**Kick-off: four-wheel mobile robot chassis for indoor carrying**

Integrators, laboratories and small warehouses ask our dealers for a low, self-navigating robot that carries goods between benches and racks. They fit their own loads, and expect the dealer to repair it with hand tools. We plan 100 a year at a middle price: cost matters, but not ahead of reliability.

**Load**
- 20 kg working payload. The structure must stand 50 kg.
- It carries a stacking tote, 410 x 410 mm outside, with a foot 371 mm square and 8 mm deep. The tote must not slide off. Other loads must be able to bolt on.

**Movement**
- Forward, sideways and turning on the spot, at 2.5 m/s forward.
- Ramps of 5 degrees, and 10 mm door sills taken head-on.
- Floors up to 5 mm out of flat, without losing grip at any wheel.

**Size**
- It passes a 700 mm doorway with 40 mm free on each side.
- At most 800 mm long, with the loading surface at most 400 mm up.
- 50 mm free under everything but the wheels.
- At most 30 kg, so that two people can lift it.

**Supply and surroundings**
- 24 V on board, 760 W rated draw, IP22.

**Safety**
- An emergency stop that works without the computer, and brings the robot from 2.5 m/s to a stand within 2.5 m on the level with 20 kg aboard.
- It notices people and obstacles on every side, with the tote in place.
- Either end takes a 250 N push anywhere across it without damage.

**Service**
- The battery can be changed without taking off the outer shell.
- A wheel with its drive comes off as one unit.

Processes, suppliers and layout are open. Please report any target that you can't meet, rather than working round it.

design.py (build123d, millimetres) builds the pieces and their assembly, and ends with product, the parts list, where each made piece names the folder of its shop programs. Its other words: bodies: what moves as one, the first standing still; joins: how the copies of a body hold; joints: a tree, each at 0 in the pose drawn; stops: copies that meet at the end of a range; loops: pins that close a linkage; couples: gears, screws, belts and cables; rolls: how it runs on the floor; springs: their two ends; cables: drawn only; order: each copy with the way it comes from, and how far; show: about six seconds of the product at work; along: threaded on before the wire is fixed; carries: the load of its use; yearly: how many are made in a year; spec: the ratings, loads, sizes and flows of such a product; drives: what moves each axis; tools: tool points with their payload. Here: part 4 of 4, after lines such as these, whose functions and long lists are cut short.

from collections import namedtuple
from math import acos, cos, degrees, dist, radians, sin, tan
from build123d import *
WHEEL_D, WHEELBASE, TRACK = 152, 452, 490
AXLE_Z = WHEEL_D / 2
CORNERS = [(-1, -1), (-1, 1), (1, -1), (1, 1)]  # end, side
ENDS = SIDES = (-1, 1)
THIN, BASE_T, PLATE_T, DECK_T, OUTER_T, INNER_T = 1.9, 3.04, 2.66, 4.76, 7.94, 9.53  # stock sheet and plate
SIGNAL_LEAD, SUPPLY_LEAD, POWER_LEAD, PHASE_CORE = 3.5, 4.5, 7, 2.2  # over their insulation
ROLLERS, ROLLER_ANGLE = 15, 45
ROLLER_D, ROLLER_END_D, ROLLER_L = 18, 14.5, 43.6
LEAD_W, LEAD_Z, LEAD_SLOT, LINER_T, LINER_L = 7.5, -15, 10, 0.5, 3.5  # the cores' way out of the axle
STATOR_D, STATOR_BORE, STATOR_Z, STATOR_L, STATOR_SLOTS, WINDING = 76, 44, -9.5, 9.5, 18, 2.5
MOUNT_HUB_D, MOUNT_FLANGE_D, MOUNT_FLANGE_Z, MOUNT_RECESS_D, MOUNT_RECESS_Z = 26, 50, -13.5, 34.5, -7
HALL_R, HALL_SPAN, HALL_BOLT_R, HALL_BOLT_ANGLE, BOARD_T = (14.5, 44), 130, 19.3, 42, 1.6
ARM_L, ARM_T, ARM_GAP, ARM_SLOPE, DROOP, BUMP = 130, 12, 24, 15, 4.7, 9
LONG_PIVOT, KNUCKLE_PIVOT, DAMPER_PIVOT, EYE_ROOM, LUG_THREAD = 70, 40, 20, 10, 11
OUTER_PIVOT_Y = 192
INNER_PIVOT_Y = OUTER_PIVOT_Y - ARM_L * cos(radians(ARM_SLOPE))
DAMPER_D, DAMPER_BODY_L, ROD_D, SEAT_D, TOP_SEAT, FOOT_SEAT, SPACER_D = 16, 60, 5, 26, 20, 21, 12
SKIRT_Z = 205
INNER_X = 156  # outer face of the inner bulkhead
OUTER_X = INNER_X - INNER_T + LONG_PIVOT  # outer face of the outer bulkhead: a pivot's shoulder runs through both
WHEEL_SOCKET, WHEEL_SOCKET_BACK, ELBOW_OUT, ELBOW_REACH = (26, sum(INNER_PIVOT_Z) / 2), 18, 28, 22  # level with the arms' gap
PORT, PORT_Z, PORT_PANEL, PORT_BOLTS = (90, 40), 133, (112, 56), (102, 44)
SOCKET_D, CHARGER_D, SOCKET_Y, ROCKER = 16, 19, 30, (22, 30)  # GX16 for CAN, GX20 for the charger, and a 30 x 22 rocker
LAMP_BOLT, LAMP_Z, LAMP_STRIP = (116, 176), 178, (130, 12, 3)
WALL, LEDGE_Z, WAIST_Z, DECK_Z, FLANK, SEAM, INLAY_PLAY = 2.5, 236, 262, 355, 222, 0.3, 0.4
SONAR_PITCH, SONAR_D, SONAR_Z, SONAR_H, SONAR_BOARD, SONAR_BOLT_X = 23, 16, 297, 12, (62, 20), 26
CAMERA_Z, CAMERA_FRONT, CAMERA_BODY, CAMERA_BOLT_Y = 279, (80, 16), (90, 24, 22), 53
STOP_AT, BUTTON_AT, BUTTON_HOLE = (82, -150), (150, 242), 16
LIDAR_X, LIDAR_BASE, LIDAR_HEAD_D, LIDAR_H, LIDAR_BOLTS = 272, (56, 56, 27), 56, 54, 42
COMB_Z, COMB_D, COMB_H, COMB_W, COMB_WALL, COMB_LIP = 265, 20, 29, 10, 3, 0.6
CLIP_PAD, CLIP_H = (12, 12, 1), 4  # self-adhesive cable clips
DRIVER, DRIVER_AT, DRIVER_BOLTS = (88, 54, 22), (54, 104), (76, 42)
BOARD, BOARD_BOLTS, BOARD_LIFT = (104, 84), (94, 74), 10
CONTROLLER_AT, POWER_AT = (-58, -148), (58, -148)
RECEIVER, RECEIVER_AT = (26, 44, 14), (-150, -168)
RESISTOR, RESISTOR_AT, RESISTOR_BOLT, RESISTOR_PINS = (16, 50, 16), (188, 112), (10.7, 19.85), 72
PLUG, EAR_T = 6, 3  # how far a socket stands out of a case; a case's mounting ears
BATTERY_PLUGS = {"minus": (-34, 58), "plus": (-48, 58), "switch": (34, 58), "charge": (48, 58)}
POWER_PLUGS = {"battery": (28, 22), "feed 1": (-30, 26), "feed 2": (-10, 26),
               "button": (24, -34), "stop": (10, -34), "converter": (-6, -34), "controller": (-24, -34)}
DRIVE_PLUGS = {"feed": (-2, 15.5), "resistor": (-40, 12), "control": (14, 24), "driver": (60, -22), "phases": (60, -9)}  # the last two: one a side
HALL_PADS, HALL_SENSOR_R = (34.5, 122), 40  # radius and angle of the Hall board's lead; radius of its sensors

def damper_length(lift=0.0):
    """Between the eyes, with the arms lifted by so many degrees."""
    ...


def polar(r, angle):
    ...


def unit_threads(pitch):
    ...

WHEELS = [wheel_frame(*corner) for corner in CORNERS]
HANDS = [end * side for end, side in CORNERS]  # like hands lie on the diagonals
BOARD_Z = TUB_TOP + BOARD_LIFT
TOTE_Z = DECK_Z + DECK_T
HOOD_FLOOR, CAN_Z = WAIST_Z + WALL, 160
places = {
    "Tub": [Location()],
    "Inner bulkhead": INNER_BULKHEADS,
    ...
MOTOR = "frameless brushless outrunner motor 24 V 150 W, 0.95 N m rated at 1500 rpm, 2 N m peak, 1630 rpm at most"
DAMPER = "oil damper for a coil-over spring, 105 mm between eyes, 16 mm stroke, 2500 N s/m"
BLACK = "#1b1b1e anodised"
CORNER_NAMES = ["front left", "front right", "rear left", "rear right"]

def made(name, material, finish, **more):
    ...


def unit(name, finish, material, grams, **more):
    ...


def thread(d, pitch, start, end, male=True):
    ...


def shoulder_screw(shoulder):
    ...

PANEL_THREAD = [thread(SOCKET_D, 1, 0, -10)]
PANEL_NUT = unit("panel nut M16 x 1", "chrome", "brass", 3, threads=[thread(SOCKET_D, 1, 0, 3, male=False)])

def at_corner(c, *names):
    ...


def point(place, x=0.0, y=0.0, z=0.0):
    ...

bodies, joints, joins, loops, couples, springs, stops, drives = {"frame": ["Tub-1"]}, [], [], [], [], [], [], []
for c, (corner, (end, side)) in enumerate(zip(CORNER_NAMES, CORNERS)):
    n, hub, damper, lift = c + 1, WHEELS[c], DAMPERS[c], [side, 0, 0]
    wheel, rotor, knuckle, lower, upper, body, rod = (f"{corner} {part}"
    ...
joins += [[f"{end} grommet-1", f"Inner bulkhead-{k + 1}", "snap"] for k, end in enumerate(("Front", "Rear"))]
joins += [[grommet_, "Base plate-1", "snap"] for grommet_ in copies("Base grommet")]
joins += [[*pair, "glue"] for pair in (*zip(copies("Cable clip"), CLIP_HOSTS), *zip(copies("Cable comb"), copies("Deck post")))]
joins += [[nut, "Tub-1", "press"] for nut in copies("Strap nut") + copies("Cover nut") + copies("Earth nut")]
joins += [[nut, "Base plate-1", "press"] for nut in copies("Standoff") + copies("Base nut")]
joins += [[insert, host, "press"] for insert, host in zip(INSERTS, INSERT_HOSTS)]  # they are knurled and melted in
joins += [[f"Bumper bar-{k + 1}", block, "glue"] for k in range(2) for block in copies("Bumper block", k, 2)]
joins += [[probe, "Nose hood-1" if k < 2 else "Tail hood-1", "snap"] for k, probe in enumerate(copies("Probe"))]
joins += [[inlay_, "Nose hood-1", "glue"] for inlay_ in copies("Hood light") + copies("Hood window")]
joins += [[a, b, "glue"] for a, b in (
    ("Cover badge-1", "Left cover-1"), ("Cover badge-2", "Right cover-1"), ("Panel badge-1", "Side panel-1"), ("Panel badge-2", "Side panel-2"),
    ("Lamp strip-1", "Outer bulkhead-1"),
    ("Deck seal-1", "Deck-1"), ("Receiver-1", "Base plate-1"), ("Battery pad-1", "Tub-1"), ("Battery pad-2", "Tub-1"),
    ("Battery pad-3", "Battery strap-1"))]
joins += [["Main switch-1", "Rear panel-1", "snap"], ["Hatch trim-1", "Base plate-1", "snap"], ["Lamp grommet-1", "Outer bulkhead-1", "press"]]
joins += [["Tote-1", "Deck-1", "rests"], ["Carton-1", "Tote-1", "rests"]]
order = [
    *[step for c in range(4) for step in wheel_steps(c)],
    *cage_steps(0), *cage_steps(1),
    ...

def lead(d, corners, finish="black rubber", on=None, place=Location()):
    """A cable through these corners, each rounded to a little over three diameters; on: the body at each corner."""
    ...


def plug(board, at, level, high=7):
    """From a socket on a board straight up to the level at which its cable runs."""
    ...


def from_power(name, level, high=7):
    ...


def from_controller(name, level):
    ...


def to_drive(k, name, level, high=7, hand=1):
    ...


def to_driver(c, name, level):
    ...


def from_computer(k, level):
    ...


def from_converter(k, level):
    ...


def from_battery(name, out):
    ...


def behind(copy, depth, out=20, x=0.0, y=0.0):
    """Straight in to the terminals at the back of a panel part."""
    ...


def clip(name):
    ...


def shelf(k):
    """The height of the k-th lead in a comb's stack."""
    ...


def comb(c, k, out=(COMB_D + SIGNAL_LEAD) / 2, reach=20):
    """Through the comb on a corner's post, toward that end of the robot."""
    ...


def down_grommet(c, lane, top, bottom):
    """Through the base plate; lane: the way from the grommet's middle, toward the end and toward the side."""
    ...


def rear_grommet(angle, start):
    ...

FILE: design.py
def motor_cables(c):
    """From the wheel's plug between the arms into the axle, where the cores part. The gap moves as the arms do, so its length holds."""
    (end, side), corner = CORNERS[c], CORNER_NAMES[c]
    knuckle, between = f"{corner} knuckle", lambda y: AXLE_Z + (OUTER_PIVOT_Y - y) * tan(radians(ARM_SLOPE))
    (y, z), x, part, half = WHEEL_SOCKET, INNER_X + ELBOW_OUT, LEAD_Z - LEAD_SLOT, PHASE_CORE / 2 + 0.05
    run = [(x, y + ELBOW_REACH, z), (x, INNER_PIVOT_Y, z), (WHEELBASE / 2, 174, between(174)), (WHEELBASE / 2, OUTER_PIVOT_Y, AXLE_Z),
           (WHEELBASE / 2, TRACK / 2 + part, AXLE_Z)]
    found = [lead(POWER_LEAD, [(end * x, side * y, z) for x, y, z in run], on=["frame"] * 2 + [f"{corner} lower arm", knuckle, knuckle])]
    coils, pads = STATOR_Z - WINDING - PHASE_CORE / 2, MOUNT_FLANGE_Z - BOARD_T - PHASE_CORE / 2
    for colour, (x, y), onward in (("yellow", (-half, -half), [(31, -10, coils)]), ("green", (half, -half), [(35, 0, coils)]),
                                   ("blue", (-half, half), [(31, 10, coils)]),
                                   ("grey", (half, half), [(*polar(33, 45), pads), (*polar(33, 90), pads), (*polar(*HALL_PADS), pads)])):
        spots = [(x, y, part), (x, y, LEAD_Z - x), (29, y, LEAD_Z - x), *onward]
        found.append(lead(PHASE_CORE, spots, f"{colour} plastic", [knuckle] * len(spots), WHEELS[c]))
    return found


def driver_cables(c):
    """From the back of a wheel's socket to its driver and to its shorting relay; and the driver's supply."""
    (end, side), k, (y, z) = CORNERS[c], c // 2, WHEEL_SOCKET
    back, hand = INNER_X - WHEEL_SOCKET_BACK, -end * side
    motor, tap = ([(end * x, side * (y + beside), z) for x in (back, turn)] for beside, turn in ((-2.5, 113), (3.5, 121)))
    return [lead(POWER_LEAD, [*motor, (end * 116, side * DRIVER_AT[1], 176), *to_driver(c, "motor", 176)]),
            lead(SUPPLY_LEAD, [*tap, *down_grommet(c, (1, 1), 246, 176)[::-1], *to_drive(k, "phases", 246, 10, hand)], "blue plastic"),
            lead(SUPPLY_LEAD, [*to_drive(k, "driver", 244, 10, hand)[::-1], *down_grommet(c, (-1, -1), 244, 186), *to_driver(c, "supply", 186)],
                 "red rubber")]


def resistor_cables(k):
    """A core from the drive board to each of the brake resistor's pins."""
    board, resistor, (x, y) = f"Drive board-{k + 1}", places["Brake resistor"][k], DRIVE_PLUGS["resistor"]
    pin, z = RESISTOR_PINS / 2, RESISTOR[2] / 2
    near = [point(resistor, *spot) for spot in ((-14, -pin - 14, 35), (0, -pin - 14, z), (0, -pin, z))]
    far = [point(resistor, *spot) for spot in ((-22, pin + 14, 35), (0, pin + 14, z), (0, pin, z))]
    return [lead(3, [*plug(board, (x + side * 2.5, y), SKIRT_Z + 35, 10), *run], "white plastic") for side, run in zip(SIDES, (near, far))]


def signal(*corners, finish="black rubber"):
    return lead(SIGNAL_LEAD, corners, finish)


def can(*corners):
    return signal(*corners, finish="grey plastic")


# Rails and leads
# 24 V pack (21 to 29.4 V), 15 Ah, fused at 50 A inside: two 6 mm2 leads and an XT90 to the power board, 32 A rated and 42 A peak.
#   The main switch carries only the few mA of the pack's switch input. The charging socket is dead behind the pack's blocking diode.
# 24 V feeds, 15 A rated and 20 A peak each: a 25 A fuse, 2 x 4 mm2 and XT60s from the power board to each axle's drive board.
# 24 V drive rails: on a drive board a 30 A changeover relay feeds two drivers, each by a 15 A fuse, an XT30 and 2 x 1.5 mm2 (7.4 A rated, 10 A peak).
#   The controller charges the rail through a second relay, reads it, closes the first and lets the second go. A rail that doesn't rise, or
#   stays up when dropped (a welded contact), is a fault. Above 32.5 V a chopper puts the axle's brake resistor on the rail.
#   Each driver feeds its motor's phases (3 x 1.5 mm2, 16 A peak) and reads its linear Hall sensors (5 V) through the wheel's socket and plug.
# Stop: the button cuts the relays' coils and the drivers' enable line, and leaves the logic on. At rest the relays put the brake resistor on the
#   rail, so the motors brake through the drivers' diodes (3 N m a wheel at 3 m/s, about 2 m to a stand with 20 kg). Some 1.4 s later two more
#   relays drop and short the phases, on a slope too: their coils hang on the first relay's, so the motors can't hold them up.
#   They stay so when the robot is off or its pack is flat. There are no friction brakes and no fans.
# 24 V logic rail, 2 A: a 3 A fuse and the power button feed the converter, the controller and the stop button.
# 12 V rail, 2.5 A, from the converter: the computer, and from its ports both lidars and the camera.
# 5 V rail, 0.5 A, on the controller: both sonars, five probes and the receiver. The controller pulses the 24 V lamp.
# CAN and the enable line run from the controller's 120 ohms through the four drivers, the last of them terminated; CAN goes on to the rear socket.
LIDAR_PLUG, WALL_LANE, XT90_PITCH = LIDAR_X - LIDAR_BASE[0] / 2 - PLUG, 124, 10.9
BULKHEAD_LANE, PACK_Z = INNER_X - INNER_T - CLIP_H, BOARD_Z + BOARD_T + 5
PACK_PINS = [[(POWER_AT[0] + POWER_PLUGS["battery"][0] + side * XT90_PITCH / 2, y, PACK_Z) for y in (-72, POWER_AT[1] + BOARD[1] / 2)]
             for side in SIDES]
cables = [
    *[cable for c in range(4) for cable in motor_cables(c) + driver_cables(c)],
    *[lead(4.6, [*from_battery(name, 15), (106, BATTERY_PLUGS[name][0], PACK_Z), *pin], f"{colour} rubber")
      for name, pin, colour in zip(("minus", "plus"), PACK_PINS, ("black", "red"))],
    signal(*from_battery("switch", 14), *rear_grommet(90, 124), *behind("Main switch-1", 28, 8, y=5)),
    lead(4, [*from_battery("charge", 22), *rear_grommet(-30, 128), *behind("Charging socket-1", 15, 15)]),
    lead(POWER_LEAD, [*from_power("feed 1", shelf(0.5), 16), (-10, -102, shelf(0.5)), *comb(0, 0.5, -(COMB_D + POWER_LEAD) / 2, 28),
                      *to_drive(0, "feed", shelf(0.5), 16)], "red rubber"),
    lead(POWER_LEAD, [*from_power("feed 2", 254, 16), *to_drive(1, "feed", 254, 16)], "red rubber"),
    *resistor_cables(0), *resistor_cables(1),
    signal(*from_controller("drive 1", 258), (-158, -146, 258), *to_drive(0, "control", 258)),
    signal(*from_controller("drive 2", shelf(0)), *comb(2, 0), (158, -60, 248), *to_drive(1, "control", 248)),
    can(*from_controller("CAN", 254), (-56, -100, 254), *down_grommet(0, (-1, 1), 254, 168), (-100, -WALL_LANE - 6, 168),
        *to_driver(2, "CAN in", 168)),
    can(*to_driver(2, "CAN out", 140)[::-1], (0, -WALL_LANE, 140), *to_driver(0, "CAN in", 140)),
    can(*to_driver(0, "CAN out", 150)[::-1], (-50, -WALL_LANE, 150), (-BULKHEAD_LANE, -WALL_LANE, CAN_Z), *clip("CAN near"), *clip("CAN far"),
        (-BULKHEAD_LANE, WALL_LANE, CAN_Z), (-50, WALL_LANE, 150), *to_driver(1, "CAN out", 150)),
    can(*to_driver(1, "CAN in", 140)[::-1], *to_driver(3, "CAN in", 140)),
    can(*to_driver(3, "CAN out", 150)[::-1], (50, WALL_LANE, 150), (BULKHEAD_LANE, WALL_LANE, CAN_Z), *clip("CAN rear"), (122, -14, CAN_Z),
        *rear_grommet(210, 122), *behind("CAN socket-1", 15, 15)),
    lead(3, [*from_controller("lamp", 234), *down_grommet(0, (1, -1), 234, 184), (-124, 0, PORT_Z), (-182, 0, PORT_Z), (-182, 0, LAMP_Z),
             (-OUTER_X, 0, LAMP_Z)]),
    lead(3, [*from_power("button", BUTTON_AT[1]), *behind("Power button-1", 24, 16)]),
    signal(*from_power("stop", shelf(4), 10), *comb(2, 4), *behind("Stop button-1", 28, 20), finish="yellow plastic"),
    signal(*from_power("converter", shelf(5), 10), *comb(2, 5), *comb(3, 1)[::-1], *from_converter(1, shelf(1))[::-1], finish="red rubber"),
    signal(*from_power("controller", 238), *from_controller("supply", 238)[::-1]),
    signal(*from_converter(0, 250), *from_computer(4, 250)[::-1], finish="red rubber"),
    *[signal(*from_computer(3 * k, shelf(0)), *comb(2 * k + 1, 0), (end * 158, 100, 228), (end * 208, 84, 228), *clip(f"lidar {k + 1}"),
             (end * 208, 0, SKIRT_Z + 12), (end * LIDAR_PLUG, 0, SKIRT_Z + 12)) for k, end in enumerate(ENDS)],
    signal(*from_computer(1, shelf(1)), *comb(1, 1), (-205, 0, 276), *clip("camera"), *behind("Camera-1", WALL + 0.5 + CAMERA_BODY[2], 12)),
    can(*from_computer(2, shelf(2)), *comb(1, 2), *comb(0, 2)[::-1], *from_controller("computer", shelf(2))[::-1]),
    lead(3, [*from_controller("receiver", 244), (*RECEIVER_AT, 244), (*RECEIVER_AT, SKIRT_Z + RECEIVER[2])]),
    signal(*from_controller("sonar 1", SONAR_Z), *behind("Sonar-1", 7, 40)),
    signal(*from_controller("sonar 2", shelf(3)), *comb(0, 3), *comb(1, 3)[::-1], *behind("Sonar-2", 7, 50)),
    signal(*from_controller("probe 1", shelf(0)), *comb(0, 0), *clip("probe 1"), *behind("Probe-1", 16, 20)),
    signal(*from_controller("probe 2", shelf(1)), *comb(0, 1), *clip("probe 2 near"), *clip("probe 2 far"), *behind("Probe-2", 16, 40)),
    signal(*from_controller("probe 3", shelf(2)), *comb(2, 2), *clip("probe 3"), *behind("Probe-3", 16, 15)),
    signal(*from_controller("probe 4", shelf(3)), *comb(2, 3), *clip("probe 4"), *behind("Probe-4", 16, 30)),
    signal(*from_controller("probe 5", shelf(1)), *comb(2, 1), *clip("probe 5 near"), *clip("probe 5 far"), *behind("Probe-5", 16, 40)),
]


def arms(front, rear):
    return {f"{corner} lower arm": front if end < 0 else rear for corner, (end, _) in zip(CORNER_NAMES, CORNERS)}


def crab(angle):
    """The diagonals' wheels turn against each other, and the rollers run as they do on the floor."""
    wheels = {f"{corner} wheel": hand * angle for corner, hand in zip(CORNER_NAMES, HANDS)}
    spin = round(angle * WHEEL_D / ROLLER_D / sin(radians(ROLLER_ANGLE)))
    return wheels | {f"{corner} roller {k + 1}": end * spin for corner, (end, _) in zip(CORNER_NAMES, CORNERS) for k in range(ROLLERS)}


show = [
    {"light": True, "seconds": 0.3},
    {"move": {"roll": 150, **arms(0, 0)}, "seconds": 0.6, "steady": True},
    {"move": {"roll": 300, **arms(BUMP, 0)}, "seconds": 0.6, "steady": True},
    {"move": {"roll": 450, **arms(0, 0)}, "seconds": 0.6, "steady": True},
    {"move": {"roll": 600, **arms(0, BUMP)}, "seconds": 0.6, "steady": True},
    {"move": {"roll": 750, **arms(0, 0)}, "seconds": 0.6, "steady": True},
    {"move": {"roll": 0}, "seconds": 1.6},
    {"move": crab(360), "seconds": 1.5},
]

product = {
    "name": "Four-wheel Mecanum carrier",
    "yearly": 100,
    "pieces": {
        "Tub": made("Tub", "aluminium 5052-H32", "#17171a paint"),
        "Inner bulkhead": made("Inner bulkhead", "aluminium 6061-T6", BLACK),
        "Outer bulkhead": made("Outer bulkhead", "aluminium 6061-T6", BLACK),
        "Tub screw": {"bought": "ISO7380 M4x10", "finish": "blackened steel"},
        "Earth nut": {"bought": "CLINCH M4"},
        "Earth screw": {"bought": "ISO7380 M4x6"},
        "Tie post": made("Tie post", "aluminium 6061-T6", "aluminium"),
        "Wheel socket": unit("keyed hybrid panel socket M16, 3 x 20 A and 5 signal contacts, IP67", "chrome", "zinc", 16,
                             threads=[thread(SOCKET_D, 1, 0, -15), thread(SOCKET_D, 1, 2, 10)]),
        "Socket nut": PANEL_NUT,
        "Wheel plug": unit("keyed hybrid elbow plug M16 with coupling ring and cable gland, 3 x 20 A and 5 signal contacts, IP67", "black plastic",
                           "PA6", 18, threads=[thread(SOCKET_D, 1, 3, 10, male=False)]),
        "Front grommet": unit("split cable grommet 24 x 3", "black rubber", "rubber", 6),
        "Rear grommet": unit("split cable grommet 24 x 12", "black rubber", "rubber", 5),
        "Lamp grommet": unit("push-in cable grommet 10 x 3", "black rubber", "rubber", 1),
        "Front grille": made("Front grille", "aluminium 5052-H32", "dark grey paint"),
        "Rear panel": made("Rear panel", "aluminium 5052-H32", "#17171a paint"),
        "Port screw": {"bought": "ISO7380 M4x8"},
        "Main switch": unit("snap-in rocker switch 30 x 22, 30 V 10 A", "black plastic", "PA6", 22),
        "Charging socket": unit("panel socket GX20, 2 female contacts, for the charger, 29.4 V 7 A", "chrome", "zinc", 18,
                                threads=[thread(CHARGER_D, 1, 0, -10)]),
        "Charging nut": unit("panel nut M19 x 1", "chrome", "brass", 3, threads=[thread(CHARGER_D, 1, 0, 3, male=False)]),
        "CAN socket": unit("panel socket GX16, 4 pins, for CAN", "chrome", "zinc", 12, threads=PANEL_THREAD),
        "Panel nut": PANEL_NUT,
        "Lamp strip": unit("self-adhesive LED strip 24 V 3 W", "white plastic", "FR4", 6),
        "Lamp lens": made("Lamp lens", "resin", "white plastic"),
        "Lamp screw": {"bought": "ISO4762 M4x12"},
        "Left cover": made("Left cover", "PA12", "#b9bab8 paint"),
        "Right cover": made("Right cover", "PA12", "#b9bab8 paint"),
        "Cover badge": made("Cover badge", "acrylic", "#15151a plastic"),
        "Cover nut": {"bought": "CLINCH M3"},
        "Cover screw": {"bought": "ISO7380 M3x8"},
        "Brow screw": {"bought": "ISO7380 M3x8"},
        "Lower arm": made("Lower arm", "aluminium 6061-T6", BLACK),
        "Upper arm": made("Upper arm", "aluminium 6061-T6", BLACK),
        "Bush": unit("flanged polymer plain bearing 6 x 8 x 8", "dark grey plastic", "acetal (POM)", 0.4),
        "Long pivot": shoulder_screw(LONG_PIVOT),
        "Long pivot nut": {"bought": "ISO7040 M5"},
        "Knuckle pivot": shoulder_screw(KNUCKLE_PIVOT),
        "Knuckle nut": {"bought": "ISO7040 M5", "finish": "blackened steel"},
        "Damper pivot": shoulder_screw(DAMPER_PIVOT),
        "Damper body": unit(DAMPER, BLACK, "aluminium", 34, threads=[thread(DAMPER_D, 1, damper_length() - 10, damper_length() - 35)]),
        "Damper rod": unit(DAMPER, "chrome", "steel", 22),
        "Bump stop": unit("slit clip-on bump stop for a 5 mm damper rod", "black rubber", "rubber", 2),
        "Spring": made("Spring", "spring steel", "blackened steel"),
        "Preload collar": unit("preload collar M16 x 1 for a coil-over damper", BLACK, "aluminium", 4,
                               threads=[thread(DAMPER_D, 1, 0, 5, male=False)]),
        "Short spacer": made("Short spacer", "aluminium 6061-T6", "aluminium"),
        "Long spacer": made("Long spacer", "aluminium 6061-T6", "aluminium"),
        "Knuckle": made("Knuckle", "aluminium 6061-T6", BLACK),
        "Cable bush": unit("collared strain-relief bush 12 x 7 x 18", "black rubber", "rubber", 1),
        "Lead sleeve": unit("silicone insulating sleeve 7 x 7.5", "white rubber", "silicone", 0.1),
        "Slot liner": unit("silicone insulating sleeve 8 x 3.5", "white rubber", "silicone", 0.1),
        "Flange screw": {"bought": "ISO4762 M4x10", "finish": "blackened steel"},
        "Axle": made("Axle", "steel C45", "blackened steel"),
        "Axle key": unit("parallel key DIN 6885 A 3 x 3 x 8", "steel", "steel", 0.5),
        "Cover bearing inner": {"bought": "BEARING 6903"},
        "Cover bearing outer": {"bought": "BEARING 6903"},
        "Hub cover": made("Hub cover", "aluminium 6061-T6", BLACK),
        "Stator mount": made("Stator mount", "aluminium 6061-T6", "aluminium"),
        "Stator pin": {"bought": "ISO2338 3x6"},
        "Stator": unit(MOTOR, "copper", "steel", 235),
        "Hall board": made("Hall board", "FR4", "green"),
        "Hall screw": {"bought": "ISO7380 M2.5x6"},
        "Rotor spacer": made("Rotor spacer", "steel C45", "blackened steel"),
        "Rotor bearing inner": {"bought": "BEARING 6801"},
        "Rotor bearing outer": {"bought": "BEARING 6801"},
        "Rotor hub": made("Rotor hub", "aluminium 6061-T6", "aluminium"),
        "Magnet ring": unit(MOTOR, "zinc steel", "steel", 118),
        "Circlip": unit("circlip DIN 471 12 x 1", "blackened steel", "spring steel", 0.6, flexible=True),
        "Sun flange": made("Sun flange", "steel C45", "steel"),
        "Sun gear": made("Sun gear", "alloy steel 42CrMo4", "steel"),
        "Sun screw": {"bought": "ISO10642 M3x8"},
        "Planet carrier": made("Planet carrier", "steel C45", "steel"),
        "Planet": made("Planet", "alloy steel 42CrMo4", "steel"),
        "Planet bearing inner": {"bought": "BEARING 688"},
        "Planet bearing outer": {"bought": "BEARING 688"},
        "Planet pin": made("Planet pin", "steel C45", "steel"),
        "Ring gear": made("Ring gear", "steel C45", "steel"),
        "Ring dowel": {"bought": "ISO2338 3x10"},
        "Hub bearing inner": {"bought": "BEARING 6803"},
        "Hub bearing outer": {"bought": "BEARING 6803"},
        "Hub": made("Hub", "aluminium 6061-T6", "#969492 anodised"),
        "Axle cap": made("Axle cap", "aluminium 6061-T6", BLACK),
        "Cap screw": {"bought": "ISO10642 M5x12", "finish": "blackened steel"},
        "Right wheel plate": made("Right wheel plate", "aluminium 5052-H32", "aluminium"),
        "Left wheel plate": made("Left wheel plate", "aluminium 5052-H32", "aluminium"),
        "Outer plate screw": {"bought": "ISO7380 M3x8"},
        "Inner plate screw": {"bought": "ISO7380 M3x12"},
        "Roller tread": made("Roller tread", "TPU", "#1e1e20 rubber"),
        "Roller core": made("Roller core", "PA6-GF30", "black plastic"),
        "Roller bush": unit("flanged self-lubricating polymer plain bearing 5 x 7 x 5, 80 MPa", "dark grey plastic", "PA6-GF30", 0.2),
        "Roller spindle": made("Roller spindle", "stainless steel 303", "stainless steel"),
        "Roller screw": {"bought": "ISO4762 M3x55"},
        "Roller nut": {"bought": "ISO4032 M3"},
        "Motor driver": unit("brushless servo driver 24 V, 10 A rated, 20 A peak, CAN, with analogue Hall inputs and a 24 V enable input", BLACK,
                             "aluminium", 130, threads=unit_threads(DRIVER_BOLTS)),
        "Driver screw": {"bought": "ISO7380 M3x8", "finish": "blackened steel"},
        "Battery": unit("lithium-ion battery pack 24 V 15 Ah with 60 A protection board, switch input, thermistor, 50 A fuse and a fused charging "
                        "port behind a blocking diode", "blue plastic", "PVC", 2200),
        "Battery pad": made("Battery pad", "foam", "black foam"),
        "Battery strap": made("Battery strap", "aluminium 5052-H32", "aluminium"),
        "Strap nut": {"bought": "CLINCH M4"},
        "Strap screw": {"bought": "ISO7380 M4x6"},
        "Base plate": made("Base plate", "aluminium 6061-T6", "#17171a paint"),
        "Base nut": {"bought": "CLINCH M3"},
        "Hatch trim": unit("edge trim for 3 mm sheet, cut to length", "black rubber", "rubber", 9),
        "Base grommet": unit("cable grommet 20 x 15", "black rubber", "rubber", 1.5),
        "Base screw": {"bought": "ISO7380 M4x10"},
        "Deck post": made("Deck post", "aluminium 6061-T6", "aluminium"),
        "Post screw": {"bought": "ISO7380 M6x16"},
        "Cable comb": made("Cable comb", "PA12", "white plastic"),
        "Cable clip": unit("self-adhesive cable clip 3.5 mm", "white plastic", "PA6", 0.3),
        "Deck": made("Deck", "aluminium 6061-T6", "#a9abb0 anodised aluminium"),
        "Deck seal": made("Deck seal", "foam", "black foam"),
        "Deck screw": {"bought": "ISO10642 M5x16"},
        "Tote stop": {"bought": "ISO4762 M6x6", "finish": "blackened steel"},
        "Lidar": unit("2D lidar 12 V 3 W", "black plastic", "PC", 150, threads=unit_threads((LIDAR_BOLTS, LIDAR_BOLTS))),
        "Computer": unit("fanless navigation computer 12 V 20 W", "dark grey paint", "aluminium", 480),
        "Converter": unit("DC-DC converter 24 V to 12 V 5 A", "aluminium", "aluminium", 170),
        "Receiver": unit("self-adhesive radio receiver 2.4 GHz 5 V 0.2 W", "black plastic", "ABS", 15),
        "Lidar screw": {"bought": "ISO7380 M3x8"},
        "Case screw": {"bought": "ISO7380 M3x8"},
        "Standoff": {"bought": "STANDOFF M3x10"},
        "Controller board": made("Controller board", "FR4", "green"),
        "Power board": made("Power board", "FR4", "green"),
        "Drive board": made("Drive board", "FR4", "green"),
        "Brake resistor": unit("aluminium-housed wirewound resistor 1.5 ohm 50 W", "#b8963e anodised", "aluminium", 32),
        "Board screw": {"bought": "ISO7380 M3x6"},
        "Bumper bar": made("Bumper bar", "mild steel S235", "#242428 paint"),
        "Bumper block": made("Bumper block", "PA12", "#15151a plastic"),
        "Block insert": {"bought": "INSERT M5x9.5"},
        "Block screw": {"bought": "ISO7380 M5x12", "finish": "blackened steel"},
        "Shell insert": {"bought": "INSERT M4x6"},
        "Shell screw": {"bought": "ISO7380 M4x8", "finish": "blackened steel"},
        "Nose skirt": made("Nose skirt", "PA12", "#e9e8ee paint"),
        "Tail skirt": made("Tail skirt", "PA12", "#e9e8ee paint"),
        "Nose hood": made("Nose hood", "PA12", "#e9e8ee paint"),
        "Tail hood": made("Tail hood", "PA12", "#e9e8ee paint"),
        "Waist screw": {"bought": "TAPPING 2.9x9.5"},
        "Side panel": made("Side panel", "PA12", "#e9e8ee paint"),
        "Right gill": made("Right gill", "PA12", "#23232d plastic"),
        "Left gill": made("Left gill", "PA12", "#23232d plastic"),
        "Flank screw": {"bought": "TAPPING 2.9x9.5"},
        "Panel badge": made("Panel badge", "acrylic", "#15151a plastic"),
        "Hood light": made("Hood light", "acrylic", "#15151a plastic"),
        "Hood window": made("Hood window", "acrylic", "#3c3c46 plastic"),
        "Sonar": unit("twin ultrasonic range sensor 5 V 0.1 W", "#2a2a30 plastic", "FR4", 10),
        "Camera": unit("USB depth camera 5 V 2 W", "black plastic", "aluminium", 75),
        "Sensor screw": {"bought": "TAPPING 2.9x9.5"},
        "Probe": unit("snap-in ultrasonic probe 5 V 0.1 W with rubber collar", "#77777f plastic", "rubber", 9),
        "Stop button": unit("emergency stop switch 16 mm, latching, normally closed, 30 V 3 A", "red plastic", "PA6", 18, threads=PANEL_THREAD),
        "Power button": unit("latching push switch 16 mm, 30 V 3 A", BLACK, "aluminium", 14, threads=PANEL_THREAD),
        "Tote": unit("stacking tote 410 x 410 x 214", "#1f7ae0 plastic", "PP", 1500, prop=True),
        "Carton": unit("carton of goods 340 x 165 x 404", "#b08f62 card", "card", 8000, prop=True),
    },
    "bodies": bodies,
    "joins": joins,
    "joints": joints,
    "loops": loops,
    "couples": couples,
    "springs": springs,
    "stops": stops,
    "drives": drives,
    "rolls": {"along": [-1, 0, 0], "wheels": [[f"{corner} wheel", *at_corner(c, "Roller tread")] for c, corner in enumerate(CORNER_NAMES)]},
    "tools": [{"on": "Deck-1", "at": [0, 0, TOTE_Z], "payload_kg": 20}],
    # The working payload is 20 kg; deck, posts and frame are checked at 50 kg.
    "carries": [{"on": ["Deck-1"], "newtons": 490}],
    "cables": cables,
    "order": order,
    "show": show,
    "spec": {"grams": 23000, "volts": 24, "watts": 760, "ip": 22},
}
